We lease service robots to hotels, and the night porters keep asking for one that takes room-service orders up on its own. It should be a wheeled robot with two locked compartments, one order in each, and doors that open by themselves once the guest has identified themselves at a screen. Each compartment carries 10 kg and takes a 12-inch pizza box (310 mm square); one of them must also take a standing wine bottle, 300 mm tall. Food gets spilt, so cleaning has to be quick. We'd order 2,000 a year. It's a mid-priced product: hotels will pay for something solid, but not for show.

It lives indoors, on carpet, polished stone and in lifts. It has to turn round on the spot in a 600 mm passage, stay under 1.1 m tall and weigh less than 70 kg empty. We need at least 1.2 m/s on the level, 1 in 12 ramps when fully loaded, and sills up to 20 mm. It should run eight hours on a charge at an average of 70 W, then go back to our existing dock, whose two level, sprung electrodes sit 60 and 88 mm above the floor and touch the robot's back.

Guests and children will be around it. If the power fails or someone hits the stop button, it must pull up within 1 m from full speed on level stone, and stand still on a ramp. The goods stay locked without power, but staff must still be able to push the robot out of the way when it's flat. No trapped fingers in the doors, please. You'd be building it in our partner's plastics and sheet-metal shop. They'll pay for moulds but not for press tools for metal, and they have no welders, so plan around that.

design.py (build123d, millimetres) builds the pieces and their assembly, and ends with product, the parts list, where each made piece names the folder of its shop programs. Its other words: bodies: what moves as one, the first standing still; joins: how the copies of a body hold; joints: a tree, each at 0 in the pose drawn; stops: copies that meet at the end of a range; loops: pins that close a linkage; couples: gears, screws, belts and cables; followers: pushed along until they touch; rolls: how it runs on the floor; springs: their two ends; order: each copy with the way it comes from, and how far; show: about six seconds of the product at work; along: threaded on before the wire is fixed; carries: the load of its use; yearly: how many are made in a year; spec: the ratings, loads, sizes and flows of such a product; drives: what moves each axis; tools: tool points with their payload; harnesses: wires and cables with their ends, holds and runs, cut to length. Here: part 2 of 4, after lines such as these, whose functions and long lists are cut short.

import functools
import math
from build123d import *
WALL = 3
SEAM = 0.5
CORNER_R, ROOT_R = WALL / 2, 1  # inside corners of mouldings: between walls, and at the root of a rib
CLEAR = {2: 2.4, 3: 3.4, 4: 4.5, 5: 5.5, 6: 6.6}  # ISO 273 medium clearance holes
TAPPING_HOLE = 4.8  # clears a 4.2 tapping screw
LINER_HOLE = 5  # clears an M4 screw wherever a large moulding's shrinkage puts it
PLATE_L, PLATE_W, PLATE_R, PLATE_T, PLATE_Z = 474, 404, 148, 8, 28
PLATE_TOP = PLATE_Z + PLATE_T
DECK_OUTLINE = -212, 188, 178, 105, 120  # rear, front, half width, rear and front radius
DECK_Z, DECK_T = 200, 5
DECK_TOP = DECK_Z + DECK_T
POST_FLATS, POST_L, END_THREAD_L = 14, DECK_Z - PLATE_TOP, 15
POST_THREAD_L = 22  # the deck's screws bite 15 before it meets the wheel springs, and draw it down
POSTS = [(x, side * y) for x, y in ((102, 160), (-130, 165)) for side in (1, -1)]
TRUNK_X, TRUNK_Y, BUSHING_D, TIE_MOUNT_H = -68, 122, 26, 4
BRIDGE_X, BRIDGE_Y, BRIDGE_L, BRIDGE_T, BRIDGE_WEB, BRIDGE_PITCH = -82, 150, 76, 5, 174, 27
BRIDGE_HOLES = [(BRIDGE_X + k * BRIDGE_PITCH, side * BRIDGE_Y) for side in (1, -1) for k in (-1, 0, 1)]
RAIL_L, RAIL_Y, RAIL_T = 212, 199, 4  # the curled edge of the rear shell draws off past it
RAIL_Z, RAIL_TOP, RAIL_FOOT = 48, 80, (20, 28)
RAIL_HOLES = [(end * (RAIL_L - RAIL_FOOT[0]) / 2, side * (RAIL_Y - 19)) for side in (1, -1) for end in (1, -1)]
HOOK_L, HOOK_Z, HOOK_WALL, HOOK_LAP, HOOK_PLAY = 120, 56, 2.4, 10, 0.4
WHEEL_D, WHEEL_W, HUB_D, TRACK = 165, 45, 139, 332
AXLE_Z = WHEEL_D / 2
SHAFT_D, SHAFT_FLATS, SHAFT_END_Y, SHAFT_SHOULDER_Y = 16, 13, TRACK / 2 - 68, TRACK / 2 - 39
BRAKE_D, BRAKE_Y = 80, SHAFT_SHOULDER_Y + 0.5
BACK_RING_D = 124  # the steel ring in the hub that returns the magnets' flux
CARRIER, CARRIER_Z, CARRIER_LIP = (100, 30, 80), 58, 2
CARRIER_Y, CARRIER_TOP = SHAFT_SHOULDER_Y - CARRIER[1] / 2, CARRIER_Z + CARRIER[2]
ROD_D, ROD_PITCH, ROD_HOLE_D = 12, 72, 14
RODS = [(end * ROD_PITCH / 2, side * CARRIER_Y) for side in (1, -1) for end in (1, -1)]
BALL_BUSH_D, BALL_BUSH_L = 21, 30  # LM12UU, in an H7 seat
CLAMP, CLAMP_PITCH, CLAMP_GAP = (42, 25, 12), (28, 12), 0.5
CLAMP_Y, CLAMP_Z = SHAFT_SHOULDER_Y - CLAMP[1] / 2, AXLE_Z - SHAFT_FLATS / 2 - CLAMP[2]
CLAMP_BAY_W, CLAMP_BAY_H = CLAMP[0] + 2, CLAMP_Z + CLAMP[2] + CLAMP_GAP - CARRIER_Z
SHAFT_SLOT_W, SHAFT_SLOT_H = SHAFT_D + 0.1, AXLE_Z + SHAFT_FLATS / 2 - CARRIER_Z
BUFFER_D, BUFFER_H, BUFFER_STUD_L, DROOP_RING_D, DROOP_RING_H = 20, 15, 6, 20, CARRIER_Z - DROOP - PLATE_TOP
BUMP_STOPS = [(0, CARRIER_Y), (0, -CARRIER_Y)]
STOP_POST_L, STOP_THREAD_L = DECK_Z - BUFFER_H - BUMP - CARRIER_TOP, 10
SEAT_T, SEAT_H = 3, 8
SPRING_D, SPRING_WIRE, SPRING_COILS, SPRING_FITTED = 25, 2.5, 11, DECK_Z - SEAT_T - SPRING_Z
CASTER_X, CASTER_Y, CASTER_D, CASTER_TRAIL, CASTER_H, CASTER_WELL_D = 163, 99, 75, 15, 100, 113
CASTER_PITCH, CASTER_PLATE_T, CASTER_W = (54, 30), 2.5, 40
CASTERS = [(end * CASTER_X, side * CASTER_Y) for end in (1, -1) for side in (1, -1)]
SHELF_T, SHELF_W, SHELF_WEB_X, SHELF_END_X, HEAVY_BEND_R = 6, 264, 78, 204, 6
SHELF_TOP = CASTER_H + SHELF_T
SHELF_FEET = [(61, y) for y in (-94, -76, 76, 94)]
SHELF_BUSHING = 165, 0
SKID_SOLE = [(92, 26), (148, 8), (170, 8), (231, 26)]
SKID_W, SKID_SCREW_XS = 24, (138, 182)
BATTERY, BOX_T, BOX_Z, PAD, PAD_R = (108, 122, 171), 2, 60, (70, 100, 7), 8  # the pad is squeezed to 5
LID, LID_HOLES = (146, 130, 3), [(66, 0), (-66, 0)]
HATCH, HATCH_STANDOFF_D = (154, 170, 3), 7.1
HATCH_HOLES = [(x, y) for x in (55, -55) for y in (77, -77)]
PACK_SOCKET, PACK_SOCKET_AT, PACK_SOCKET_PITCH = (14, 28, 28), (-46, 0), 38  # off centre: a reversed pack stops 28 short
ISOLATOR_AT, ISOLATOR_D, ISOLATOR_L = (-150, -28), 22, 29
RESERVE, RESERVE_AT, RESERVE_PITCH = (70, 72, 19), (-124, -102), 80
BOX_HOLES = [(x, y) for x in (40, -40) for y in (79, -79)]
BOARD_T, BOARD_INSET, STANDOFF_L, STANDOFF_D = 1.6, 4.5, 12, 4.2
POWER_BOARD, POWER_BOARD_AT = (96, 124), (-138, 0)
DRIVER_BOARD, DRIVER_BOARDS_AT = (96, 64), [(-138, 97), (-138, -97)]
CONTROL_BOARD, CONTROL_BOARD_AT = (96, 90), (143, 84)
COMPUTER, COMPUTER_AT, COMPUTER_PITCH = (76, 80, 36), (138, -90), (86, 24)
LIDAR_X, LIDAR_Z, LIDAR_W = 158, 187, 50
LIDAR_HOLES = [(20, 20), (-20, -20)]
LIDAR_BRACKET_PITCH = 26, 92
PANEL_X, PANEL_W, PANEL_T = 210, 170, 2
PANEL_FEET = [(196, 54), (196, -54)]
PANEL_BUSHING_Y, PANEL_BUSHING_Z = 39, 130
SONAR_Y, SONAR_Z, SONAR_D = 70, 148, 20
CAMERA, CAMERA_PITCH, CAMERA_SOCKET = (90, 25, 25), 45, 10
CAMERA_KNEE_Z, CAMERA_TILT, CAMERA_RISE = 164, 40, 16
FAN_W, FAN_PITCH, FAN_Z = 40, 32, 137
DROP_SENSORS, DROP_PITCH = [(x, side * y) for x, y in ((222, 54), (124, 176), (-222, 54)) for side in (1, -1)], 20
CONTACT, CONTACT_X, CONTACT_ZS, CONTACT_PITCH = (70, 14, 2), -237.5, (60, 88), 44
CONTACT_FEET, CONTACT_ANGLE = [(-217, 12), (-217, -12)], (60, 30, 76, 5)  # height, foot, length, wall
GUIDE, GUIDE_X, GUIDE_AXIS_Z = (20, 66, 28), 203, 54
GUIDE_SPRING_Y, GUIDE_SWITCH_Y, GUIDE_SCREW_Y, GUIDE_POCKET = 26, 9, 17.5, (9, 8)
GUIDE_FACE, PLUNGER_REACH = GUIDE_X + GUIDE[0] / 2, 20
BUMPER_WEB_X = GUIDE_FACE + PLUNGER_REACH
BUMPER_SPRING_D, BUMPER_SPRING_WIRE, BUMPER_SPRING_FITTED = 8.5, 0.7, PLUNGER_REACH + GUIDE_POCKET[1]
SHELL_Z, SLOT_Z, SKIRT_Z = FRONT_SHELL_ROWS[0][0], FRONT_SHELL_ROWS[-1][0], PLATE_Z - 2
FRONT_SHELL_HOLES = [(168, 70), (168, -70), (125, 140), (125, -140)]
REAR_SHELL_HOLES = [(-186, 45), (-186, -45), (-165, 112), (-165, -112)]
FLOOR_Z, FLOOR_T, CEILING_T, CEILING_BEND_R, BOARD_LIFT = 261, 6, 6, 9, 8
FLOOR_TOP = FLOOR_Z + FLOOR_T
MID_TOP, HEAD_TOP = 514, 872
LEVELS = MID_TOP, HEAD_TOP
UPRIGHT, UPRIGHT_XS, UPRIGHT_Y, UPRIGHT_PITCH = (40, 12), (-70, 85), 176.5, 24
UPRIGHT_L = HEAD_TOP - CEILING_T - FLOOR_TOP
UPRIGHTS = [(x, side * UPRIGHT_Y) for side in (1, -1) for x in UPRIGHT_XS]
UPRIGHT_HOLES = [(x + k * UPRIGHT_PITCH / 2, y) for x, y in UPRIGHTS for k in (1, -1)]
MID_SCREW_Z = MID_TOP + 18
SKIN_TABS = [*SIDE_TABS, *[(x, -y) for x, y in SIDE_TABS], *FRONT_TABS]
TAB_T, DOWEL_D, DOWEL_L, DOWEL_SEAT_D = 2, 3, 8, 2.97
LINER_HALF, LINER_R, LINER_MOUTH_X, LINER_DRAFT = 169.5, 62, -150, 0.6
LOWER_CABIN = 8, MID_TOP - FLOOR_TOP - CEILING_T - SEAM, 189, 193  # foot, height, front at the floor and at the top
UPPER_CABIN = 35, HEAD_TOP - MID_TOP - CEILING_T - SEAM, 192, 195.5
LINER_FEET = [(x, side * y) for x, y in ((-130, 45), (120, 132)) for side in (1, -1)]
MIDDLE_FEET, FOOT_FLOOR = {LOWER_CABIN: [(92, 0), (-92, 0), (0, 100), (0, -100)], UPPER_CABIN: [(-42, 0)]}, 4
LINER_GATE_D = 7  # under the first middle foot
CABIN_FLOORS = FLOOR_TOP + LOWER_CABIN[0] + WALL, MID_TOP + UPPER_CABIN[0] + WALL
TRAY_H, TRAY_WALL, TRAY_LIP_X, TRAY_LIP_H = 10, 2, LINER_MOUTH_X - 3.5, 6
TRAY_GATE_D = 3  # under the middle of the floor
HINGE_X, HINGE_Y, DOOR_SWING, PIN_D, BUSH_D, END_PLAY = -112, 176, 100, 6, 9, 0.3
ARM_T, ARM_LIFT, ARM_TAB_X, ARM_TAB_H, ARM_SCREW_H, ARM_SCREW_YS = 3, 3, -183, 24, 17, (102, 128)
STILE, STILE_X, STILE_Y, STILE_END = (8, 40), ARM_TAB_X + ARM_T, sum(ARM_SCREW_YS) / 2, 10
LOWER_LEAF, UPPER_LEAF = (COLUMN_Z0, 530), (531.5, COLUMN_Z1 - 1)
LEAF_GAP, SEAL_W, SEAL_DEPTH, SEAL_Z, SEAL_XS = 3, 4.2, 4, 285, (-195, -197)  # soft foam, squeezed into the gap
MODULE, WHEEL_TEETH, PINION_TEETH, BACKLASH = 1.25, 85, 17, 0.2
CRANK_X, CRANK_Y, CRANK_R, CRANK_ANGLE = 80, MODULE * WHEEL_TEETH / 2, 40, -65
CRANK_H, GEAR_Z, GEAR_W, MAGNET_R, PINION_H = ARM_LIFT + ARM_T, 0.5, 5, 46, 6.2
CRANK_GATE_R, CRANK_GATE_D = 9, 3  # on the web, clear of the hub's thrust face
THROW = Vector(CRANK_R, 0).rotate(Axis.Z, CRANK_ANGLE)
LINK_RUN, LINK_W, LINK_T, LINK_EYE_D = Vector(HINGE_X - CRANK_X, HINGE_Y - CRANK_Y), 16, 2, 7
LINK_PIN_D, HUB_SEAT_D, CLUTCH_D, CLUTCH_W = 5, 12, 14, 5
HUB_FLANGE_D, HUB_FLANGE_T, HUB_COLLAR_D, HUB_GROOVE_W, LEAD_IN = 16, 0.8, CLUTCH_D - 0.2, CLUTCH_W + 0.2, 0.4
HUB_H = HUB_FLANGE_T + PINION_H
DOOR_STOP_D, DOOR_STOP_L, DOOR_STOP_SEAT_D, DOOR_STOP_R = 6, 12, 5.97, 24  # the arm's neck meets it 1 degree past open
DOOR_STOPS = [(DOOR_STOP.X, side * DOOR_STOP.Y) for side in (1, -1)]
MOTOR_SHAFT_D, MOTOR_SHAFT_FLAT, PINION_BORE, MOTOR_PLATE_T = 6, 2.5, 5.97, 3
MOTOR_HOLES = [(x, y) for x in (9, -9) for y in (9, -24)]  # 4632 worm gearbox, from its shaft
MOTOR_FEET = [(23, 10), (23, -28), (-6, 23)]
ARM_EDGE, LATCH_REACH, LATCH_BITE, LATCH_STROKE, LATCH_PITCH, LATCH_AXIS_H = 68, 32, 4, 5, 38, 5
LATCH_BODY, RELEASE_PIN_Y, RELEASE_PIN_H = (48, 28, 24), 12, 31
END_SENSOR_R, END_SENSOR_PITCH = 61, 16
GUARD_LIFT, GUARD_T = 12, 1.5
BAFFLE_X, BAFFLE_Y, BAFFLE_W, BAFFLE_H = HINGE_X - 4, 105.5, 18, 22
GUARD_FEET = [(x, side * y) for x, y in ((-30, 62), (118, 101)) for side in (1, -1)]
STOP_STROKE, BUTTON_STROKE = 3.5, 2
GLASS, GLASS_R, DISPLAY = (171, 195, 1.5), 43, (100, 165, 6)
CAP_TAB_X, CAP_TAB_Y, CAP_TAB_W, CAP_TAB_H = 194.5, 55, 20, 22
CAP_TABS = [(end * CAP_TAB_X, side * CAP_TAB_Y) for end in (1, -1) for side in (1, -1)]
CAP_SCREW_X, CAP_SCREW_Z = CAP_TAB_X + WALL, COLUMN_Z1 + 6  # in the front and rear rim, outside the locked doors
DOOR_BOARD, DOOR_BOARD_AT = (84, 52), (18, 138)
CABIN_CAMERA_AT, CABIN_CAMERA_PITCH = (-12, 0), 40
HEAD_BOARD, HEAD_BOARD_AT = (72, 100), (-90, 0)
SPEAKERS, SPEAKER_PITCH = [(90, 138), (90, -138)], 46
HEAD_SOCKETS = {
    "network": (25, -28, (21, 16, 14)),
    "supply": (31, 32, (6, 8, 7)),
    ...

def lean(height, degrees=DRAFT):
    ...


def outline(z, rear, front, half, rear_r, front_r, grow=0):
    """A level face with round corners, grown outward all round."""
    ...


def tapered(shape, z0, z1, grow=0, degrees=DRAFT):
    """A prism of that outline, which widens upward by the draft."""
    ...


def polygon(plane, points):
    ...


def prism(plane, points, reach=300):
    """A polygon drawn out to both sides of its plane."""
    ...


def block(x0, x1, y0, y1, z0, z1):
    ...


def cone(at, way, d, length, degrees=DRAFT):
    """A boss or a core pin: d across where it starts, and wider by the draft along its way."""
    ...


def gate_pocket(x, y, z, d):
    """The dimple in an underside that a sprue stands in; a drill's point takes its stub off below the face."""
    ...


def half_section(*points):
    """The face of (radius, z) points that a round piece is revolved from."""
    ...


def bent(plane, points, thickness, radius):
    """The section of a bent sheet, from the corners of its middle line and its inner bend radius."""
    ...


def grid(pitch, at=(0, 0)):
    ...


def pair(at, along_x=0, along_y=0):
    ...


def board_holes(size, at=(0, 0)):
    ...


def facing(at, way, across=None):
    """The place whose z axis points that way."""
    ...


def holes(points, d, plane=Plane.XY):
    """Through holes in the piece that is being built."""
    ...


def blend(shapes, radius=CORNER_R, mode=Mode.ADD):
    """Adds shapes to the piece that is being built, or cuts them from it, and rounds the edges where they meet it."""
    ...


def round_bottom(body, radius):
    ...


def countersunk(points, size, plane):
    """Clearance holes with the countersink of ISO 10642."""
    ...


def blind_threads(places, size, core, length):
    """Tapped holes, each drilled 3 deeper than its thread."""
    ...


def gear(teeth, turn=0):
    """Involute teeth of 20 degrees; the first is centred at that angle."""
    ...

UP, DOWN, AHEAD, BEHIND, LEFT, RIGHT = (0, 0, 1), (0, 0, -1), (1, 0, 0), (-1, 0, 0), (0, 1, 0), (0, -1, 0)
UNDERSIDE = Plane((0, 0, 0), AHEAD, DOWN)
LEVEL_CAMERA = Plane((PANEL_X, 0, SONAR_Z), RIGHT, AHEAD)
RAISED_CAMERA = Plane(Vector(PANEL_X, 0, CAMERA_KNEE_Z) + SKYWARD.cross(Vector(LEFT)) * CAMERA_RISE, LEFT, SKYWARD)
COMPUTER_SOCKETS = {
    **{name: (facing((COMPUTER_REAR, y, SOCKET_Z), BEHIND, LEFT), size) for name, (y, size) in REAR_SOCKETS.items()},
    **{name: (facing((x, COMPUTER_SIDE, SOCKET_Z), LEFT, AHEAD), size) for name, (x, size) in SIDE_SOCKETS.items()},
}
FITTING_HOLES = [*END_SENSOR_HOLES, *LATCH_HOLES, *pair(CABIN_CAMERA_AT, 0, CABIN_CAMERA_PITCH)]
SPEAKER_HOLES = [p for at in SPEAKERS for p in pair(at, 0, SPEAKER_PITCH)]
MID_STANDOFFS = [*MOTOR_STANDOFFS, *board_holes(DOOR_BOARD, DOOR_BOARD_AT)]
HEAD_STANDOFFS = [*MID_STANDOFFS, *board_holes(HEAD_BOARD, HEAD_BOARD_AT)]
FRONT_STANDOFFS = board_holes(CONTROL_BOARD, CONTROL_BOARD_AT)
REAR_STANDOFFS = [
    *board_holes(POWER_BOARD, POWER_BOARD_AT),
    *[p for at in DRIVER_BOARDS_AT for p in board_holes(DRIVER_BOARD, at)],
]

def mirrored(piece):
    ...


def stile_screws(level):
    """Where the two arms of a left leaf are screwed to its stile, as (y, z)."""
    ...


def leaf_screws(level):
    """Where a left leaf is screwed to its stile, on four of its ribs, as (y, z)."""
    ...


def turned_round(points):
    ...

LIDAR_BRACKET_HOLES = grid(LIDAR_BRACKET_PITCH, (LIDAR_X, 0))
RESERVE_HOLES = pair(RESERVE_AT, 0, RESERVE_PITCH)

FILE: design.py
def make_deck():
    with BuildPart() as deck:
        with BuildSketch():
            add(outline(0, *DECK_OUTLINE))
            with Locations((LIDAR_X, 0)):
                RectangleRounded(LIDAR_W + 90, LIDAR_W + 6, 8, mode=Mode.SUBTRACT)
            RectangleRounded(BATTERY[0] + 2, BATTERY[1] + 2, 6, mode=Mode.SUBTRACT)
        extrude(amount=DECK_T)
        holes(POSTS + RODS + BUMP_STOPS, CLEAR[6])
        holes(BRIDGE_HOLES, CLEAR[5])
        holes(pair((TRUNK_X, 0), 0, 2 * TRUNK_Y), BUSHING_D)
        holes(BOX_HOLES + FRONT_SHELL_HOLES + REAR_SHELL_HOLES, 4)
        holes(LIDAR_BRACKET_HOLES + RESERVE_HOLES, 3)
        holes(LID_HOLES, HATCH_STANDOFF_D)
        holes([ISOLATOR_AT], ISOLATOR_D + 0.3)
    return deck.part


def pillar_bar(length, thread_l):
    """A hexagon bar under the deck, tapped M6 at both ends."""
    with BuildPart() as bar:
        with BuildSketch():
            RegularPolygon(POST_FLATS / 2, 6, major_radius=False)
        extrude(amount=length)
        blind_threads([Pos(Z=length), UNDERSIDE.location], 6, 5, thread_l)
    return bar.part


def make_post():
    return pillar_bar(POST_L, POST_THREAD_L)


def make_stop_post():
    return pillar_bar(STOP_POST_L, STOP_THREAD_L)


def make_side_rail():
    """Bridges a wheel's slot outside the hub, on two feet, and backs the rear shell's wing."""
    foot, web = PLATE_TOP + RAIL_T / 2, RAIL_Y - RAIL_T / 2
    with BuildPart() as rail:
        section = bent(Plane.YZ, [(RAIL_Y - RAIL_FOOT[1], foot), (web, foot), (web, RAIL_TOP)], RAIL_T, RAIL_T)
        extrude(section, RAIL_L / 2, both=True)
        chamfer(rail.edges().filter_by(Axis.Y).group_by(Axis.Z)[-1], HOOK_LAP)
        half = RAIL_L / 2 - RAIL_FOOT[0]
        add(block(-half, half, 0, PLATE_W, 0, RAIL_Z), mode=Mode.SUBTRACT)
        holes(RAIL_HOLES[:2], CLEAR[5])
    return rail.part


def skid_body(wall=0):
    """A skid's outside, or with a wall the room in it."""
    top, sole = PLATE_Z + 2 * wall, [(x, z + wall) for x, z in SKID_SOLE]
    with BuildSketch(Plane.XZ) as side:
        Polygon(*sole, (sole[-1][0], top), (sole[0][0], top), align=None)
        fillet(side.vertices().group_by(Axis.Y)[0], 30 - wall)
    half = [(SKID_W / 2 - wall - lean(PLATE_Z - z), z) for z in (0, top)]
    flanks = prism(Plane.YZ, [*half, *[(-y, z) for y, z in half[::-1]]])
    return Solid.extrude(Pos(Y=-SKID_W) * side.sketch.face(), (0, 2 * SKID_W, 0)) & flanks


def make_sill_skid():
    with BuildPart() as skid:
        add(skid_body())
        add(skid_body(WALL) - [cone((x, 0, PLATE_Z + 1), DOWN, 9, PLATE_Z) for x in SKID_SCREW_XS], mode=Mode.SUBTRACT)
        add([cone((x, 0, PLATE_Z), DOWN, 3.35, 14, -0.5) for x in SKID_SCREW_XS], mode=Mode.SUBTRACT)
    return skid.part


def shelf(standoffs, tapped=(), bushings=()):
    """A Z of plate that holds two casters under it and boards on top; it points along +X."""
    foot, web, top = PLATE_TOP + SHELF_T / 2, SHELF_WEB_X + SHELF_T / 2, CASTER_H + SHELF_T / 2
    half, end = SHELF_W / 2, SHELF_END_X
    with BuildPart() as piece:
        section = bent(Plane.XZ, [(44, foot), (web, foot), (web, top), (end, top)], SHELF_T, HEAVY_BEND_R)
        extrude(section, half, both=True)
        for side in (1, -1):
            corner = [(end - 14, side * half), (end, side * half), (end, side * (half - 30))]
            add(prism(Plane.XY, corner), mode=Mode.SUBTRACT)
        waist = prism(Plane.YZ, [(104, 0), (104, 64), (half, 76), (half, 0)])  # the wheel carriers drop beside the foot
        add([waist, waist.mirror(Plane.XZ)], mode=Mode.SUBTRACT)
        with BuildSketch():
            RectangleRounded(BATTERY[0] + 4, BATTERY[1] + 6, 6)
        extrude(amount=PLATE_TOP + SHELF_T, mode=Mode.SUBTRACT)
        holes(SHELF_FEET, 6)
        holes([p for at in CASTERS[:2] for p in grid(CASTER_PITCH, at)], 5)
        for points, d in ((standoffs, STANDOFF_D), (tapped, 4), (bushings, BUSHING_D)):
            if points:
                holes(points, d)
    return piece.part


def make_front_shelf():
    return shelf(FRONT_STANDOFFS, PANEL_FEET + grid(COMPUTER_PITCH, COMPUTER_AT), [SHELF_BUSHING])


def make_rear_shelf():
    return shelf(turned_round(REAR_STANDOFFS), PANEL_FEET)


def make_bridge():
    low, high = BRIDGE_T / 2, FLOOR_Z - DECK_TOP - BRIDGE_T / 2
    web = BRIDGE_WEB - BRIDGE_Y - BRIDGE_T / 2
    with BuildPart() as bridge:
        section = bent(Plane.YZ, [(-9, low), (web, low), (web, high), (-9, high)], BRIDGE_T, HEAVY_BEND_R)
        extrude(section, BRIDGE_L / 2, both=True)
        holes([(k * BRIDGE_PITCH, 0) for k in (-1, 0, 1)], 5)
    return bridge.part


def make_battery_guide():
    """One of two channels under the deck, between which the battery slides down; its top is at z = 0."""
    end, side = ((size + BOX_T + 1) / 2 for size in BATTERY[:2])
    top, foot = -BOX_T / 2, BOX_Z - DECK_Z
    with BuildPart() as guide:
        extrude(bent(Plane.YZ, [(88, top), (side, top), (side, foot)], BOX_T, BOX_T), 48, both=True)
        returns = [(-end, side - 16), (-end, side), (end, side), (end, side - 16)]
        extrude(bent(Plane.XY.offset(foot), returns, BOX_T, BOX_T), -foot - 14, dir=UP)
        holes(BOX_HOLES[::2], CLEAR[4])
    return guide.part


def cover_plate(size, screw_holes):
    with BuildPart() as cover:
        with BuildSketch():
            RectangleRounded(*size[:2], 8)
        extrude(amount=size[2])
        countersunk(screw_holes, 4, Plane.XY.offset(size[2]))
    return cover.part


def cover_opening(size, play, z0, z1):
    """Cuts the opening that a cover plate lies in or passes."""
    with BuildSketch(Plane.XY.offset(z0)) as plan:
        RectangleRounded(size[0] + 2 * play, size[1] + 2 * play, 8 + play)
    extrude(plan.sketch, z1 - z0, mode=Mode.SUBTRACT)


def make_battery_hatch():
    """Lies flush in the lower cabin's floor, under the tray."""
    return cover_plate(HATCH, HATCH_HOLES)


def make_battery_lid():
    """Lies flush in the slot liner, and its pad keeps the pack down in the socket."""
    return cover_plate(LID, LID_HOLES)


def make_battery_pad():
    with BuildPart() as pad:
        with BuildSketch():
            RectangleRounded(*PAD[:2], PAD_R)
        extrude(amount=PAD[2])
    return pad.part


def make_lidar_bracket():
    low, high = -PANEL_T / 2, DECK_Z - LIDAR_Z - PANEL_T / 2
    with BuildPart() as bracket:
        half = [(53, high), (33, high), (33, low)]
        section = bent(Plane.YZ, [*half, *[(-y, z) for y, z in half[::-1]]], PANEL_T, PANEL_T)
        extrude(section, LIDAR_W / 2, both=True)
        holes(LIDAR_HOLES + grid(LIDAR_BRACKET_PITCH), CLEAR[3])
    return bracket.part


def sensor_panel(*top):
    """The upright sheet at a shelf's end, with its foot and the holes for two sonars."""
    foot, web = SHELF_TOP + PANEL_T / 2, PANEL_X - PANEL_T / 2
    extrude(bent(Plane.XZ, [(189, foot), (web, foot), *top], PANEL_T, PANEL_T), PANEL_W / 2, both=True)
    holes(pair((0, SONAR_Z), 2 * SONAR_Y), 12.3, Plane.YZ)
    with Locations(*[(x, y, SHELF_TOP + PANEL_T) for x, y in PANEL_FEET]):
        Hole(CLEAR[4] / 2, PANEL_T)


def make_front_panel():
    knee = PANEL_X - PANEL_T / 2, CAMERA_KNEE_Z - lean(PANEL_T / 2, CAMERA_TILT / 2)
    tip = RAISED_CAMERA.from_local_coords((0, 10, -PANEL_T / 2))
    with BuildPart() as panel:
        sensor_panel(knee, (tip.X, tip.Z))
        with Locations((PANEL_X, 0, CAMERA_KNEE_Z + 16)), GridLocations(0, CAMERA[0] + 50, 1, 2):
            Box(60, 50, 40, mode=Mode.SUBTRACT)
        for seat in (LEVEL_CAMERA, RAISED_CAMERA):
            with BuildSketch(seat):
                with GridLocations(CAMERA_PITCH, 0, 2, 1):
                    Circle(CLEAR[3] / 2)
                with Locations((CAMERA_SOCKET, 0)):
                    RectangleRounded(14, 9, 2)
            extrude(amount=-PANEL_T, mode=Mode.SUBTRACT)
    return panel.part


def make_rear_panel():
    with BuildPart() as panel:
        sensor_panel((PANEL_X - PANEL_T / 2, CAMERA_KNEE_Z))
        holes([(0, FAN_Z)], FAN_W - 4, Plane.YZ)
        holes(grid((FAN_PITCH, FAN_PITCH), (0, FAN_Z)), CLEAR[3], Plane.YZ)
        holes([(PANEL_BUSHING_Y, PANEL_BUSHING_Z)], BUSHING_D, Plane.YZ)
    return panel.part


def make_contact_block():
    """A plastic angle that carries the two charging contacts; its origin is the middle of its corner."""
    height, foot, length, wall = CONTACT_ANGLE
    with BuildPart() as holder:
        with BuildSketch(Plane.XZ):
            Rectangle(wall, height, align=Align.MIN)
            Rectangle(foot, wall, align=Align.MIN)
        extrude(amount=length / 2, both=True)
        holes([(x - CONTACT_X, y) for x, y in CONTACT_FEET], CLEAR[4])
        holes([p for z in CONTACT_ZS for p in pair((0, z - PLATE_TOP), CONTACT_PITCH)], CLEAR[4], Plane.YZ)
    return holder.part


def make_charging_contact():
    with BuildPart() as contact:
        with BuildSketch():
            RectangleRounded(*CONTACT[:2], 3)
        extrude(amount=CONTACT[2])
        holes(pair((0, 0), CONTACT_PITCH), 4)
    return contact.part


def make_bumper_guide():
    with BuildPart() as guide:
        Box(*GUIDE, align=(Align.CENTER, Align.CENTER, Align.MIN))
        with Locations(*[facing((GUIDE[0] / 2, side * GUIDE_SPRING_Y, GUIDE_AXIS_Z - PLATE_TOP), AHEAD) for side in (1, -1)]):
            Hole(GUIDE_POCKET[0] / 2, GUIDE_POCKET[1])
        holes(pair((0, GUIDE_AXIS_Z - PLATE_TOP), 2 * GUIDE_SWITCH_Y), 8, Plane.YZ)
        holes(pair((0, 0), 0, 2 * GUIDE_SCREW_Y), CLEAR[4])
    return guide.part


# ---------------------------------------------------------------- Suspension


def make_guide_rod():
    """Stands between bottom plate and deck like a post."""
    with BuildPart() as rod:
        Cylinder(ROD_D / 2, POST_L, align=(Align.CENTER, Align.CENTER, Align.MIN))
        chamfer(rod.edges().filter_by(GeomType.CIRCLE), 0.5)
        blind_threads([Pos(Z=POST_L), UNDERSIDE.location], 6, 5, POST_THREAD_L)
    return rod.part


def make_wheel_carrier():
    """Holds the axle by its flats in a slot, between two bores for ball bushings; the wheel lies toward +Y."""
    with BuildPart() as carrier:
        Box(*CARRIER, align=(Align.CENTER, Align.CENTER, Align.MIN))
        with BuildSketch(Plane.XZ):
            Rectangle(CLAMP_BAY_W, CLAMP_BAY_H, align=(Align.CENTER, Align.MIN))
            Rectangle(SHAFT_SLOT_W, SHAFT_SLOT_H, align=(Align.CENTER, Align.MIN))
        extrude(amount=CARRIER[1], both=True, mode=Mode.SUBTRACT)
        slot = carrier.edges().filter_by(Axis.Y).filter_by_position(Axis.X, -SHAFT_D, SHAFT_D)
        chamfer(slot.group_by(Axis.Z)[0], 0.5)
        clamp_holes = [facing((x, y, CLAMP_BAY_H), DOWN) for x, y in grid(CLAMP_PITCH, (0, CLAMP_Y - CARRIER_Y))]
        blind_threads(clamp_holes, 6, 5, END_THREAD_L)
        with Locations((0, 0, CARRIER[2])), GridLocations(ROD_PITCH, 0, 2, 1):
            CounterSinkHole(BALL_BUSH_D / 2, BALL_BUSH_D / 2 + LEAD_IN, CARRIER[2] - CARRIER_LIP, 90)
            Hole(ROD_HOLE_D / 2)
    return carrier.part


def make_shaft_clamp():
    """Lies on the axle's lower flat, between its shoulder and its collar; its four screws take 6 N m and threadlocker."""
    with BuildPart() as clamp:
        Box(*CLAMP, align=(Align.CENTER, Align.CENTER, Align.MIN))
        holes(grid(CLAMP_PITCH), CLEAR[6])
    return clamp.part


def make_spring_seat():
    """A ring on the guide rod with a tapered spigot, which centres one end of a wheel spring."""
    bore, rim, spigot = ROD_D / 2 + 0.25, SPRING_D / 2 + 1, SPRING_D / 2 - SPRING_WIRE - 0.3
    with BuildPart() as seat:
        wall = (spigot, SEAT_T), (spigot - 1, SEAT_H), (bore + 0.5, SEAT_H), (bore + 0.4, SEAT_T)
        revolve(half_section((bore, 0), (rim, 0), (rim, SEAT_T), *wall, (bore, SEAT_T - 1)), Axis.Z)
    return seat.part


def tube(outer, inner, length):
    with BuildPart() as piece:
        with BuildSketch():
            Circle(outer / 2)
            Circle(inner / 2, mode=Mode.SUBTRACT)
        extrude(amount=length)
    return piece.part


def make_wheel_spring():
    return tube(SPRING_D, SPRING_D - 2 * SPRING_WIRE, SPRING_FITTED)


def make_bumper_spring():
    return tube(BUMPER_SPRING_D, BUMPER_SPRING_D - 2 * BUMPER_SPRING_WIRE, BUMPER_SPRING_FITTED)


# ---------------------------------------------------------------- Column frame and cabins

HINGES = pair((HINGE_X, 0), 0, 2 * HINGE_Y)
FRAME_HALF, CHANNEL_X, TAB_RELIEF = 185, -33, CEILING_BEND_R + 1.5 * CEILING_T


def make_floor_plate():
    with BuildPart() as plate:
        with BuildSketch():
            add(outline(0, -182, 182, FRAME_HALF, 82, 82))
            with Locations(*pair((CHANNEL_X + 4, 0), 0, 2 * FRAME_HALF)):
                RectangleRounded(28, 56, 8, mode=Mode.SUBTRACT)
        extrude(amount=FLOOR_T)
        countersunk(BRIDGE_HOLES, 5, Plane.XY.offset(FLOOR_T))
        countersunk(UPRIGHT_HOLES, 5, UNDERSIDE)
        holes(HINGES + LINER_FEET, 4)
        holes(SKIN_TABS, DOWEL_SEAT_D)
        cover_opening(LID, 2, 0, FLOOR_T)
        holes(HATCH_HOLES, HATCH_STANDOFF_D)
    return plate.part


def make_upright():
    with BuildPart() as upright:
        with BuildSketch():
            RectangleRounded(*UPRIGHT, 1)
        extrude(amount=UPRIGHT_L)
        ends = [(x, z, way) for x, _ in pair((0, 0), UPRIGHT_PITCH) for z, way in ((0, DOWN), (UPRIGHT_L, UP))]
        blind_threads([facing((x, 0, z), way) for x, z, way in ends], 5, 4.2, END_THREAD_L)
        holes([(0, MID_SCREW_Z - FLOOR_TOP)], 5, Plane.XZ)
    return upright.part


def ceiling(standoffs):
    """The plate over a cabin, with the holes for a door drive; its top is at z = 0."""
    with BuildSketch() as plan:
        add(outline(0, -190, 190, FRAME_HALF, 20, 82))
        for side in (1, -1):
            corner = [(-200, 80), (-168, 94), (-168, 140), (-142, 177), (-134, 181), (-118, FRAME_HALF), (-200, FRAME_HALF)]
            add(polygon(Plane.XY, [(x, side * y) for x, y in corner[::side]]), mode=Mode.SUBTRACT)
        with Locations(*pair((CHANNEL_X + 2, 0), 0, 2 * FRAME_HALF)):
            RectangleRounded(32, 34, 4, mode=Mode.SUBTRACT)
    extrude(plan.sketch, -CEILING_T)
    holes(HINGES + pair((CRANK_X, 0), 0, 2 * CRANK_Y), 4)
    holes(FITTING_HOLES, 3)
    holes(standoffs + GUARD_FEET, STANDOFF_D)
    holes([CABIN_CAMERA_AT], 24)
    holes(DOOR_STOPS, DOOR_STOP_SEAT_D)


def make_mid_plate():
    face, middle = UPRIGHT_Y - UPRIGHT[1] / 2 - CEILING_T / 2, -CEILING_T / 2
    with BuildPart() as plate:
        ceiling(MID_STANDOFFS)
        holes(LINER_FEET, 4)
        with BuildSketch(), Locations(*UPRIGHTS):
            RectangleRounded(UPRIGHT[0] + 8, UPRIGHT[1] + 2 * TAB_RELIEF, 2)
        extrude(amount=-CEILING_T, mode=Mode.SUBTRACT)
        tabs = [(-face, 27), (-face, middle), (face, middle), (face, 27)]
        for x in UPRIGHT_XS:
            strip = extrude(bent(Plane.YZ.offset(x), tabs, CEILING_T, CEILING_BEND_R), 15, both=True, mode=Mode.PRIVATE)
            add(strip - block(-200, 200, -152, 152, -10, 10))
        holes([(x, MID_SCREW_Z - MID_TOP) for x in UPRIGHT_XS], CLEAR[5], Plane.XZ)
    return plate.part


def make_top_plate():
    face, middle = CAP_TAB_X - CEILING_T / 2, -CEILING_T / 2
    with BuildPart() as plate:
        ceiling(HEAD_STANDOFFS)
        holes(UPRIGHT_HOLES, CLEAR[5])
        holes(SKIN_TABS, 4)
        holes(SPEAKER_HOLES, 3)
        with BuildSketch(), Locations(*CAP_TABS):
            RectangleRounded(2 * TAB_RELIEF, CAP_TAB_W + 2 * CEILING_T, 2)
        extrude(amount=-CEILING_T, mode=Mode.SUBTRACT)
        tabs = [(-face, CAP_TAB_H), (-face, middle), (face, middle), (face, CAP_TAB_H)]
        for y in (CAP_TAB_Y, -CAP_TAB_Y):
            section = bent(Plane.XZ.offset(y), tabs, CEILING_T, CEILING_BEND_R)
            add(extrude(section, CAP_TAB_W / 2, both=True, mode=Mode.PRIVATE) - block(-176, 176, -200, 200, -10, 10))
        holes(pair((0, CAP_SCREW_Z - HEAD_TOP), 2 * CAP_TAB_Y), 4, Plane.YZ)
    return plate.part


def tub(cabin, wall=0, rear=-260):
    """A cabin's outside, or with a wall its inside; it runs on past the mouth and the top."""
    foot, height, front_low, front_high = cabin
    ends = (foot + wall, front_low, LINER_HALF - lean(height - foot, LINER_DRAFT)), (height + wall, front_high, LINER_HALF)
    wires = [outline(z, rear, front, half, 12, LINER_R, -wall).outer_wire() for z, front, half in ends]
    return round_bottom(Solid.make_loft(wires, ruled=True), 8 - wall)

def mouth(cabin):
    """What lies outside a cabin's sill and the drafted ends of its walls."""
    half = [(LINER_MOUTH_X, 230), (LINER_MOUTH_X, 154), (-166, 138), (-166, 94), (-186, 82)]
    plan = [(-400, 230), *half, *[(x, -y) for x, y in half[::-1]], (-400, -230)]
    return Solid.extrude(polygon(Plane.XY, plan), (lean(cabin[1] + 50, LINER_DRAFT), 0, cabin[1] + 50))


def cross_rib(x, ends):
    """A drafted rib across a liner's floor, between two ends of (z, thickness, width)."""
    blend(Solid.make_loft([Wire.make_rect(t, w, Plane((x, 0, z), AHEAD, UP)) for z, t, w in ends]), ROOT_R)


def cabin_liner(cabin):
    foot, feet = cabin[0], LINER_FEET + MIDDLE_FEET[cabin]
    with BuildPart() as liner:
        add(tub(cabin))
        blend([cone((x, y, 0), UP, 17, foot + 1) for x, y in feet])
        if cabin == UPPER_CABIN:  # an apron under the sill keeps fingers out of the lower doors' drive
            ends = (1, 1.5, 156), (foot + 1, 2.3, 158)
            cross_rib(-182, ends)
        add(tub(cabin, WALL), mode=Mode.SUBTRACT)
        wells = [round_bottom(cone((x, y, FOOT_FLOOR), UP, 12, foot + 1), CORNER_R) for x, y in feet]
        blend(wells, WALL, Mode.SUBTRACT)
        add(gate_pocket(*MIDDLE_FEET[cabin][0], 0, LINER_GATE_D), mode=Mode.SUBTRACT)
        add(mouth(cabin), mode=Mode.SUBTRACT)
        # Lip that keeps the tray in until it is lifted
        ends = (foot + WALL - 1, 2, 270), (foot + WALL + TRAY_LIP_H, 1.6, 262)
        cross_rib(TRAY_LIP_X, ends)
        holes(LINER_FEET, LINER_HOLE)
        if cabin == LOWER_CABIN:
            cover_opening(HATCH, SEAM, foot, foot + WALL)
    return liner.part


def make_lower_liner():
    return cabin_liner(LOWER_CABIN)


def make_upper_liner():
    return cabin_liner(UPPER_CABIN)


def tray_body(wall=0):
    return round_bottom(tapered((LINER_MOUTH_X, 176, 158, 20, 50), wall, TRAY_H + wall, -wall * 0.85, 10), 3 - wall)


def make_spill_tray():
    with BuildPart() as tray:
        add(tray_body())
        add(tray_body(TRAY_WALL), mode=Mode.SUBTRACT)
        add(gate_pocket(0, 0, 0, TRAY_GATE_D), mode=Mode.SUBTRACT)
    return tray.part


# ---------------------------------------------------------------- Door gear


def on_neck(along, across):
    """A point of an arm, measured from its hinge toward the link's pin, and to the side that trails as it opens."""
    return tuple(Vector(along, across).rotate(Axis.Z, CRANK_ANGLE))[:2]


def make_left_arm():
    """A gooseneck about its hinge: the foot arm of a left leaf and, turned over, the head arm of a right one."""
    tab, middle, half, throat = ARM_TAB_X - HINGE_X, STILE_Y - HINGE_Y, STILE[1] / 2, on_neck(49, -6)
    trailing = on_neck(62, 6), on_neck(DOOR_STOP_R + 6, 14), on_neck(DOOR_STOP_R - 4, 14), on_neck(0, 7)
    stop = (0, 0), on_neck(DOOR_STOP_R + 3, 0), on_neck(DOOR_STOP_R + 10, -6)
    bar = [(-30, throat[1]), (tab + 12, middle + half), (tab + 12, middle - half), (-40, middle - half)]
    with BuildPart() as arm:
        with BuildSketch() as plan:
            Polygon(*trailing, *stop, throat, *bar, (-14, -ARM_EDGE), (10, -ARM_EDGE), align=None)
            fillet(plan.vertices().filter_by(lambda v: v.Y < -10 and v.X > tab + 13), 4)
            Circle(8)
            with Locations((0, -ARM_EDGE)):  # notch for the latch's 5 mm bolt
                Rectangle(6.4, 2 * LATCH_BITE + 2, mode=Mode.SUBTRACT)
        extrude(amount=ARM_T)
        fold = [(tab + 12, ARM_T / 2), (tab + ARM_T / 2, ARM_T / 2), (tab + ARM_T / 2, ARM_TAB_H)]
        extrude(bent(Plane.XZ.offset(-middle), fold, ARM_T, ARM_T), half, both=True)
        holes([(0, 0)], BUSH_D)
        holes([(THROW.X, THROW.Y)], 3)
        holes([(y - HINGE_Y, ARM_SCREW_H) for y in ARM_SCREW_YS], CLEAR[5], Plane.YZ)
    return arm.part


def make_right_arm():
    return mirrored(make_left_arm())


def stile_ends(level):
    (_, foot), *_, (_, head) = stile_screws(level)
    return foot - STILE_END, head + STILE_END


def stile(level):
    """The bar that ties a leaf's foot arm to its bolted head arm, and carries the leaf."""
    z0, z1 = stile_ends(level)
    with BuildPart() as bar:
        with BuildSketch():
            Rectangle(*STILE)
        extrude(amount=z1 - z0)
        for points, d in ((stile_screws(level), 5), (leaf_screws(level), TAPPING_HOLE)):
            holes([(y - STILE_Y, z - z0) for y, z in points], d, Plane.YZ)
    return bar.part


def make_lower_stile():
    return stile(0)


def make_upper_stile():
    return stile(1)


def make_hinge_bush():
    bore, seat, top = PIN_D / 2 + 0.1, BUSH_D / 2 + 0.04, ARM_T - 0.1
    with BuildPart() as bush:
        flange = (bore, -ARM_LIFT), (6, -ARM_LIFT), (6, 0), (seat, 0)
        revolve(half_section(*flange, (seat, top - 0.4), (seat - 0.3, top), (bore, top)), Axis.Z)
    return bush.part


def make_door_link():
    with BuildPart() as link:
        with BuildSketch(), Locations((LINK_RUN.length / 2, 0)):
            SlotCenterToCenter(LINK_RUN.length, LINK_W)
        extrude(amount=LINK_T)
        holes([(0, 0), (LINK_RUN.length, 0)], LINK_EYE_D)
    return link.part


def make_crank_wheel():
    """The crank pin lies on +X and the magnet opposite; the teeth are a quarter pitch off, so that two mesh."""
    rim = CRANK_Y - 3.8
    with BuildPart() as wheel:
        extrude(Pos(Z=GEAR_Z) * gear(WHEEL_TEETH, 90 / WHEEL_TEETH), GEAR_W, dir=UP)
        add(cone((0, 0, GEAR_Z + 2.5), UP, 2 * rim, GEAR_W, 3), mode=Mode.SUBTRACT)
        add(cone((0, 0, CRANK_H), DOWN, 11, CRANK_H - GEAR_Z - 1))
        add(Solid.make_cylinder(5.5, GEAR_Z + 1))
        add(cone((CRANK_R, 0, CRANK_H), DOWN, 9.5, 4))
        add(cone((-MAGNET_R, 0, GEAR_Z + GEAR_W), DOWN, 9.5, 4))
        add(gate_pocket(CRANK_GATE_R, 0, GEAR_Z, CRANK_GATE_D), mode=Mode.SUBTRACT)
        holes([(0, 0)], PIN_D + 0.2)
        holes([(CRANK_R, 0)], 4)
        with Locations((-MAGNET_R, 0, GEAR_Z + GEAR_W)):
            Hole(2.95, 3)
    return wheel.part


def d_section(d):
    with BuildSketch() as section:
        Circle(d / 2)
        split(bisect_by=Plane.YZ.offset(MOTOR_SHAFT_FLAT), keep=Keep.BOTTOM)
    return section.sketch


def make_pinion():
    with BuildPart() as pinion:
        extrude(gear(PINION_TEETH), PINION_H, dir=UP)
        holes([(0, 0)], CLUTCH_D)  # tolerance ring 12 x 14
        chamfer(pinion.edges(Select.LAST).filter_by(GeomType.CIRCLE), LEAD_IN)
    return pinion.part


def make_pinion_hub():
    """The tolerance ring lies in its groove, and the pinion stands on its flange."""
    with BuildPart() as hub:
        collar = HUB_COLLAR_D, HUB_FLANGE_T + HUB_GROOVE_W, HUB_H
        add(stepped((HUB_FLANGE_D, 0, HUB_FLANGE_T), (HUB_SEAT_D, 0, HUB_H), collar))
        chamfer(hub.edges().sort_by(Axis.Z)[-1], LEAD_IN)
        extrude(d_section(PINION_BORE), HUB_H, mode=Mode.SUBTRACT)  # 6 mm D shaft
    return hub.part


def make_motor_plate():
    with BuildPart() as plate:
        with BuildSketch(), Locations((7, -2.5)):
            RectangleRounded(46, 64, 5)
        extrude(amount=MOTOR_PLATE_T)
        holes([(0, 0)], 10.3)
        holes(MOTOR_FEET, CLEAR[3])
        countersunk(MOTOR_HOLES, 3, UNDERSIDE)
    return plate.part


def make_gear_guard():
    """Keeps the leads off the crank wheels and the links; two baffles hide the latches' pins from the soft edge guards."""
    half = [(126, 108), (-28, 108), (-62, 142), (-135, 142), (-135, 110), (-92, 110), (-40, 58), (8, 36)]
    with BuildPart() as guard:
        with BuildSketch() as plan:
            Polygon(*half, *[(x, -y) for x, y in half[::-1]], align=None)
            fillet(plan.vertices(), 6)
        extrude(amount=GUARD_T)
        for side in (1, -1):
            fold = [(side * (BAFFLE_Y + 6), GUARD_T / 2), (side * BAFFLE_Y, GUARD_T / 2), (side * BAFFLE_Y, BAFFLE_H)]
            extrude(bent(Plane.YZ.offset(BAFFLE_X), fold, GUARD_T, GUARD_T), BAFFLE_W / 2, both=True)
        holes(GUARD_FEET, CLEAR[3])
    return guard.part


def door_seal(leaf):
    with BuildPart() as seal:
        with BuildSketch():
            RectangleRounded(SEAL_DEPTH, SEAL_W, 0.5)
        extrude(amount=seal_length(leaf))
    return seal.part


def seal_length(leaf):
    return leaf[1] - max(leaf[0], SEAL_Z) - 1


def make_lower_seal():
    return door_seal(LOWER_LEAF)


def make_upper_seal():
    return door_seal(UPPER_LEAF)


# ---------------------------------------------------------------- Standard parts

HEADS = {
    "ISO4762": {4: (7, 4), 6: (10, 6)},
    "ISO7380": {3: (5.7, 1.65), 4: (7.6, 2.2), 5: (9.5, 2.75), 6: (10.5, 3.3)},
    "ISO10642": {3: (6.72, 1.86), 4: (8.96, 2.48), 5: (11.2, 3.1), 6: (13.44, 3.72)},
    "TAPPING": {4.2: (8, 3.5)},
}


def stepped(*steps):
    """A round piece along Z from (diameter, from, to) steps."""
    with BuildPart() as piece:
        for d, z0, z1 in steps:
            with BuildSketch(Plane.XY.offset(z0)):
                Circle(d / 2)
            extrude(amount=z1 - z0)
    return piece.part


def hexagon(across_flats, z0, z1):
    with BuildPart() as piece:
        with BuildSketch(Plane.XY.offset(z0)):
            RegularPolygon(across_flats / 2, 6, major_radius=False)
        extrude(amount=z1 - z0)
    return piece.part


def case(size, radius=2, z=0):
    """A box with round upright edges, standing at that height."""
    with BuildPart() as piece:
        with BuildSketch(Plane.XY.offset(z)):
            RectangleRounded(*size[:2], radius)
        extrude(amount=size[2])
    return piece.part


@functools.cache
def screw(standard, size, length):
    head_d, head_h = HEADS[standard][size]
    r, rim = size / 2, head_d / 2
    if standard == "ISO10642":
        head = (r, -head_h), (rim, 0), (0, 0)
    else:
        head = (r, 0), (rim, 0), (rim, head_h / 3), (rim * (0.95 if standard == "ISO4762" else 0.6), head_h), (0, head_h)
    with BuildPart() as piece:
        revolve(half_section((0, -length), (r, -length), *head), Axis.Z)
        add(hexagon(size * 0.62, head[-1][1] - size / 3, head[-1][1]), mode=Mode.SUBTRACT)
    return piece.part


def shoulder_screw(shoulder, thread, d=PIN_D):
    """A shoulder from z = 0 up to the head, on a thread that is 2 smaller."""
    with BuildPart() as piece:
        add(stepped((d - 2, -thread, 0), (d, 0, shoulder), (d + 4, shoulder, shoulder + 3)))
        add(hexagon(d / 2, shoulder + 1, shoulder + 3), mode=Mode.SUBTRACT)
    return piece.part


def nut(size, across_flats, height):
    with BuildPart() as piece:
        add(hexagon(across_flats, 0, height))
        Hole(size / 2)
    return piece.part


def insert(length, size):
    return tube(size + 1, size, -length)


def make_tolerance_ring():
    """An open band of spring strip with ten waves, which springs over the hub's collar into its groove."""
    strip, wave_r = 0.2, 1.3
    with BuildPart() as band:
        with BuildSketch():
            for inset, mode in ((0, Mode.ADD), (strip, Mode.SUBTRACT)):
                Circle(HUB_SEAT_D / 2 - 0.05 + strip - inset, mode=mode)
                with PolarLocations(CLUTCH_D / 2 + 0.05 - wave_r, 10, 18):
                    Circle(wave_r - inset, mode=mode)
            Rectangle(CLUTCH_D, 0.5, align=(Align.MIN, Align.CENTER), mode=Mode.SUBTRACT)
        extrude(amount=CLUTCH_W)
    return band.part


def make_ball_bushing():
    return tube(BALL_BUSH_D, ROD_D + 0.06, BALL_BUSH_L)


def make_rubber_buffer():
    return stepped((6, -BUFFER_STUD_L, 0), (BUFFER_D, 0, BUFFER_H))


def make_tie_mount():
    """The bundle lies along X on its saddle."""
    with BuildPart() as mount:
        add([case((12, 10, 1), 1), case((8, 4, TIE_MOUNT_H), 0.5)])
        add(block(-2, 2, -3, 3, 1, TIE_MOUNT_H - 1.5), mode=Mode.SUBTRACT)
    return mount.part


def make_grommet():
    r = BUSHING_D / 2 + 0.2
    with BuildPart() as bushing:
        revolve(half_section((r - 2, -6), (r, -6), (r, 0), (r + 1.5, 0), (r + 1.5, 1.5), (r - 1, 1.5), (r - 2, 0.5)), Axis.Z)
    return bushing.part


# ---------------------------------------------------------------- Hub motor (bought), Z outward


def make_wheel_stator():
    """The hollow shaft with two flats, its spider and the 27-tooth lamination stack. The lower flat ends at a collar."""
    end, shoulder = SHAFT_END_Y - TRACK / 2, SHAFT_SHOULDER_Y - TRACK / 2
    with BuildPart() as stator:
        add(stepped((SHAFT_D, end, shoulder)))
        add(block(-SHAFT_D, SHAFT_D, -SHAFT_D, -SHAFT_FLATS / 2, end, shoulder), mode=Mode.SUBTRACT)
        add(block(-SHAFT_D, SHAFT_D, SHAFT_FLATS / 2, SHAFT_D, shoulder - CLAMP[1] - 0.2, shoulder), mode=Mode.SUBTRACT)
        add(stepped((17, shoulder, 18), (21, -9, 8), (64, -3, 1)))
        with BuildSketch(Plane.XY.offset(-10)):
            with PolarLocations(46, 27):
                Rectangle(19, 4.5)
            Circle(38)
            Circle(31, mode=Mode.SUBTRACT)
        extrude(amount=22)
        add(stepped((8.5, end, -4)), mode=Mode.SUBTRACT)
    return stator.part


def make_wheel_winding():
    with BuildPart() as winding:
        revolve(half_section((38, -12), (41, -14), (51, -14), (53, -12), (53, 14), (51, 16), (41, 16), (38, 14)), Axis.Z)
        with Locations((0, 0, 1)), PolarLocations(46, 27):
            Box(19, 4.5, 22, mode=Mode.SUBTRACT)
    return winding.part


def make_wheel_encoder():
    return tube(56, 21, 5)


def make_wheel_hub():
    rim, bore, half = HUB_D / 2, BACK_RING_D / 2, WHEEL_W / 2
    with BuildPart() as hub:
        inside = (bore, -17), (bore, 18.5), (22, 18.5), (22, 8), (17.5, 8), (17.5, 18), (14, 18), (14, 19), (0, 19)
        revolve(half_section((0, half), (rim - 1, half), (rim, half - 1), (rim, -17), *inside), Axis.Z)
    return hub.part


def make_wheel_magnets():
    """Thirty magnets in their steel back ring."""
    with BuildPart() as magnets:
        with BuildSketch(Plane.XY.offset(-10)):
            Circle(BACK_RING_D / 2)
            Circle(58, mode=Mode.SUBTRACT)
            with PolarLocations(57.5, 30):
                Rectangle(2.5, 10.5)
        extrude(amount=22)
    return magnets.part


def make_wheel_cover():
    rim, half = HUB_D / 2, WHEEL_W / 2
    with BuildPart() as cover:
        boss = (22, -17), (22, -9), (17.5, -9), (17.5, -19), (14, -19), (14, -24), (20, -24), (22, -half)
        revolve(half_section((rim - 1, -half), (rim, 1 - half), (rim, -17), *boss), Axis.Z)
    return cover.part


def make_wheel_brake():
    """Coil, springs and plates of the brake, which grips its disc unless the coil is fed."""
    rim, back = BRAKE_D / 2, BRAKE_Y - TRACK / 2
    with BuildPart() as brake:
        jaws = (rim, -25), (21, -25), (21, -27), (rim - 3, -27), (rim - 3, -29.4), (8.5, -29.4)
        revolve(half_section((8.5, back), (rim, back), *jaws), Axis.Z)
    return brake.part


def make_brake_disc():
    rim = BRAKE_D / 2 - 4
    with BuildPart() as disc:
        revolve(half_section((14, -29.2), (rim, -29.2), (rim, -27.2), (20, -27.2), (20, -24), (14, -24)), Axis.Z)
    return disc.part


def make_tyre():
    with BuildPart() as tyre:
        Cylinder(WHEEL_D / 2, WHEEL_W)
        fillet(tyre.edges().filter_by(GeomType.CIRCLE), 10)
        Hole(HUB_D / 2)
    return tyre.part


# ---------------------------------------------------------------- Other bought units


def make_caster_plate():
    with BuildPart() as plate:
        add(case((CASTER_PITCH[0] + 16, CASTER_PITCH[1] + 16, CASTER_PLATE_T), 6, CASTER_H - CASTER_PLATE_T))
        add(stepped((44, CASTER_H - 9, CASTER_H - CASTER_PLATE_T), (12, CASTER_H - 18, CASTER_H - 9)))
        holes(grid(CASTER_PITCH), CLEAR[5])
    return plate.part


def make_caster_fork():
    axle, crown = (-CASTER_TRAIL, CASTER_D / 2), CASTER_H - 20
    with BuildPart() as fork:
        add(stepped((44, crown, CASTER_H - 9)))
        with BuildSketch(Plane.XZ):
            Polygon((-20, crown), (axle[0] - 12, axle[1]), (axle[0] + 10, axle[1] - 6), (18, crown), align=None)
            with Locations(axle):
                Circle(12.5)
        extrude(amount=5.5, both=True)
        holes([axle], 8.1, Plane.XZ)
        add(stepped((12.1, CASTER_H - 18.5, CASTER_H)), mode=Mode.SUBTRACT)
    return fork.part


def make_caster_wheel():
    half = CASTER_W / 2
    with BuildPart() as wheel:
        add(stepped((CASTER_D, -half, -6), (CASTER_D, 6, half)))
        fillet(wheel.edges().filter_by(GeomType.CIRCLE), 4)
        add(stepped((52, -half, 4 - half), (52, half - 4, half)), mode=Mode.SUBTRACT)
        Cylinder(4, CASTER_W - 4)
    return wheel.part


def blades(at):
    """The four contact blades of the pack, or their slots in the socket, round a point of the face that they leave."""
    x, _, z = at
    return [block(x - 4, x + 4, y - 0.5, y + 0.5, z - 12, z + 12) for y in (-9, -3, 3, 9)]


def make_battery():
    """Its blades hang in a recess at the rear, and slide into the socket as the pack goes down; its top has a sunk handle."""
    roof, top = PACK_SOCKET[2] + 1, BATTERY[2]
    with BuildPart() as battery:
        add(case(BATTERY, 5))
        fillet(battery.edges().filter_by(Plane.XY), 3)
        with Locations(PACK_SOCKET_AT):
            Box(PACK_SOCKET[0] + 2, PACK_SOCKET[1] + 2, 2 * roof, mode=Mode.SUBTRACT)
            Box(PACK_SOCKET[0] + 2, PACK_SOCKET_PITCH + 10, 10, mode=Mode.SUBTRACT)
        add(blades((*PACK_SOCKET_AT, roof)))
        add(case((56, 84, 26), 8, top - 26) - block(-8, 8, -50, 50, top - 8, top), mode=Mode.SUBTRACT)
    return battery.part


def make_reserve_pack():
    return flanged(RESERVE, RESERVE_PITCH)


def make_battery_socket():
    with BuildPart() as body:
        add(flanged(PACK_SOCKET, PACK_SOCKET_PITCH, 2))
        chamfer(body.edges().group_by(Axis.Z)[-1], 1)
        add(blades((0, 0, PACK_SOCKET[2])), mode=Mode.SUBTRACT)
    return body.part


def make_computer():
    """A fanless navigation computer with a finned lid and two feet."""
    length, width, height = COMPUTER
    with BuildPart() as computer:
        add([case(COMPUTER, 3), case((length + 20, width - 20, 2), 3)])
        with Locations((0, 0, height)), GridLocations(0, 7, 1, 10):
            Box(length, 4, 12, mode=Mode.SUBTRACT)
        holes(grid(COMPUTER_PITCH), CLEAR[4])
        for place, size in COMPUTER_SOCKETS.values():
            add(Pos(*COMPUTER_AT, SHELF_TOP).inverse() * place * case(size, 0.5, -size[2]), mode=Mode.SUBTRACT)
    return computer.part


def make_lidar():
    with BuildPart() as lidar:
        add([case((LIDAR_W, LIDAR_W, 35), 4), cone((0, 0, 35), UP, 47, 35, -5)])
        with Locations(*[facing((x, y, 0), DOWN) for x, y in LIDAR_HOLES]):
            Hole(1.5, 7)
    return lidar.part


def make_depth_camera():
    with BuildPart() as camera:
        add(case(CAMERA, 12))
        with Locations(*[(x, 0, CAMERA[2]) for x in (-32, -17, 6, 32)]):
            Hole(4, 1)
        with Locations(UNDERSIDE), GridLocations(CAMERA_PITCH, 0, 2, 1):
            Hole(1.5, 6)
    return camera.part


def make_sonar():
    return stepped((12, -10, 0), (SONAR_D, 0, 24))


def flanged(size, pitch, flange_t=3):
    """A small unit with two ears along Y for M3 screws."""
    with BuildPart() as unit:
        add([case(size, 1.5), case((min(size[0], 12), pitch + 8, flange_t), 3)])
        holes(pair((0, 0), 0, pitch), CLEAR[3])
    return unit.part


def make_drop_sensor():
    return flanged((14, 12, 14), DROP_PITCH)


def make_end_sensor():
    return flanged((11, 8, 7), END_SENSOR_PITCH, 2)


def make_cabin_camera():
    """A lens in a ring of lamps, which looks down through the ceiling."""
    with BuildPart() as camera:
        add([flanged((30, 30, 10), CABIN_CAMERA_PITCH, 2), stepped((23, -3, 0), (10, -CEILING_T, -3))])
    return camera.part


def make_speaker():
    with BuildPart() as speaker:
        add(flanged((30, 38, 16), SPEAKER_PITCH, 2))
        add(Solid.make_cone(5, 13, 3, Plane.XY.offset(13)), mode=Mode.SUBTRACT)
    return speaker.part


def make_antenna():
    return stepped((22, 0, 7), (8, 7, 38))


def make_fan():
    with BuildPart() as fan:
        add(case((FAN_W, FAN_W, 10), 3))
        Hole(FAN_W / 2 - 1.5)
        add(stepped((18, 0, 10)))
        with Locations((0, 0, 5)), PolarLocations(13.5, 7):
            Box(11, 1, 8, rotation=(35, 0, 0))
        holes(grid((FAN_PITCH, FAN_PITCH)), CLEAR[3])
    return fan.part


def make_bumper_switch():
    with BuildPart() as switch:
        add([stepped((8, -24, 0)), hexagon(10, 0, 3.5)])
        add(stepped((4.1, -10, 4)), mode=Mode.SUBTRACT)
    return switch.part


def make_switch_plunger():
    return stepped((4, -5, PLUNGER_REACH))


def make_door_motor():
    """A 4632 worm gearbox on its mounting face, with the motor and its encoder along -Y."""
    with BuildPart() as motor:
        add([Pos(0, -8) * case((32, 46, 21), 3), stepped((10, -2, 0))])
        add(facing((0, -31, 10.5), RIGHT) * stepped((24.4, 5, 36), (20, 0, 46)))
        with Locations(*[facing((x, y, 0), DOWN) for x, y in MOTOR_HOLES]):
            Hole(1.5, 7)
        add(stepped((MOTOR_SHAFT_D + 0.1, -2, 15)), mode=Mode.SUBTRACT)
    return motor.part


def make_motor_shaft():
    with BuildPart() as shaft:
        extrude(d_section(MOTOR_SHAFT_D), -10.4)
        add(stepped((MOTOR_SHAFT_D, -3.5, 15)))
    return shaft.part


def make_latch():
    """A solenoid whose sprung bolt points along +Y; the bolt's release pin stands up through a slot."""
    with BuildPart() as latch:
        add(Rot(Z=90) * flanged(LATCH_BODY, LATCH_PITCH, 2))
        add(facing((0, -10, LATCH_AXIS_H), LEFT) * stepped((5.1, 0, LATCH_BODY[0])), mode=Mode.SUBTRACT)
        with BuildSketch(Plane.XY.offset(LATCH_AXIS_H)), Locations((0, RELEASE_PIN_Y - LATCH_STROKE / 2)):
            SlotCenterToCenter(LATCH_STROKE, 3.2, rotation=90)
        extrude(amount=LATCH_BODY[2], mode=Mode.SUBTRACT)
    return latch.part


def make_latch_bolt():
    """With the cap and a side skin off, a screwdriver from ahead of the baffle pushes it back by its pin."""
    with BuildPart() as bolt:
        add(stepped((5, LATCH_STROKE - 10, LATCH_REACH)))
        chamfer(bolt.edges().sort_by(Axis.Z)[-1], 0.5)
        # Outside the case it is a flat tongue, which the arm's edge hides
        low = ARM_LIFT - LATCH_AXIS_H
        add([block(x, x + 5, -5, 5, LATCH_BODY[0] / 2, LATCH_REACH) for x in (low - 5, low + ARM_T)], mode=Mode.SUBTRACT)
        add(facing((0, 0, RELEASE_PIN_Y), AHEAD) * stepped((3, 0, RELEASE_PIN_H - LATCH_AXIS_H)))
    return bolt.part


def make_screen():
    """The black-printed cover glass with the display bonded behind it."""
    with BuildPart() as screen:
        add([case(GLASS, GLASS_R, -GLASS[2]), case(DISPLAY, 1, -GLASS[2] - DISPLAY[2])])
    return screen.part


def make_reader():
    with BuildPart() as reader:
        add(stepped((25, -15, 0), (28, 0, 3)))
        add(Solid.make_cone(8, 11, 1.5, Plane.XY.offset(1.5)), mode=Mode.SUBTRACT)
    return reader.part


def button_body(collar, length, d=16):
    """A switch for a panel hole of that diameter."""
    with BuildPart() as body:
        add(stepped((d, -12, 0), (d - 1, -length, -12), (d + 3, 0, collar)))
        add(stepped((12.1, -8, collar)), mode=Mode.SUBTRACT)
    return body.part


def make_stop_knob():
    with BuildPart() as knob:
        add(stepped((12, STOP_STROKE - 8, 7), (24, 7, 17)))
        fillet(knob.edges().sort_by(Axis.Z)[-1], 3)
    return knob.part


def make_button_cap():
    return stepped((12, BUTTON_STROKE - 8, 2.5))


def circuit_board(size):
    with BuildPart() as board:
        Box(*size, BOARD_T, align=(Align.CENTER, Align.CENTER, Align.MIN))
        holes(board_holes(size), 3.2)
    return board.part


def make_head_computer():
    with BuildPart() as computer:
        add([circuit_board(HEAD_BOARD), case((30, 40, 10), 1, BOARD_T)])
        with Locations((0, 0, 12)), GridLocations(4, 0, 7, 1):
            Box(2, 40, 14, mode=Mode.SUBTRACT)
        for x, y, size in HEAD_SOCKETS.values():
            add(Pos(x, y) * case(size, 0.5, BOARD_T))
    return computer.part


# ---------------------------------------------------------------- Circuit boards


def make_power_board():
    return circuit_board(POWER_BOARD)


def make_wheel_driver():
    return circuit_board(DRIVER_BOARD)


def make_safety_controller():
    return circuit_board(CONTROL_BOARD)


def make_door_board():
    return circuit_board(DOOR_BOARD)


# ---------------------------------------------------------------- Places


def on(points, z):
    return [Pos(x, y, z) for x, y in points]


def under(points, z):
    return [facing((x, y, z), DOWN, AHEAD) for x, y in points]


def at_levels(points, height=0):
    """The same places on the mid plate and on the top plate."""
    return [place for z in LEVELS for place in on(points, z + height)]


HALF_TURNS = Rot(Z=0), Rot(Z=180)
WHEELS = [turn * facing((0, TRACK / 2, AXLE_Z), LEFT, AHEAD) for turn in HALF_TURNS]
CARRIERS = [turn * Pos(0, CARRIER_Y, CARRIER_Z) for turn in HALF_TURNS]
BUSH_SEATS = on(RODS, CARRIER_Z + CARRIER_LIP)
BOARD_Z = CASTER_H + STANDOFF_L
LID_Z, HATCH_Z = SLOT_Z - LID[2], CABIN_FLOORS[0] - HATCH[2]
ISOLATOR = Pos(*ISOLATOR_AT, DECK_TOP)
BUMPER_SPRINGS = [facing((BUMPER_WEB_X, side * GUIDE_SPRING_Y, GUIDE_AXIS_Z), BEHIND) for side in (1, -1)]
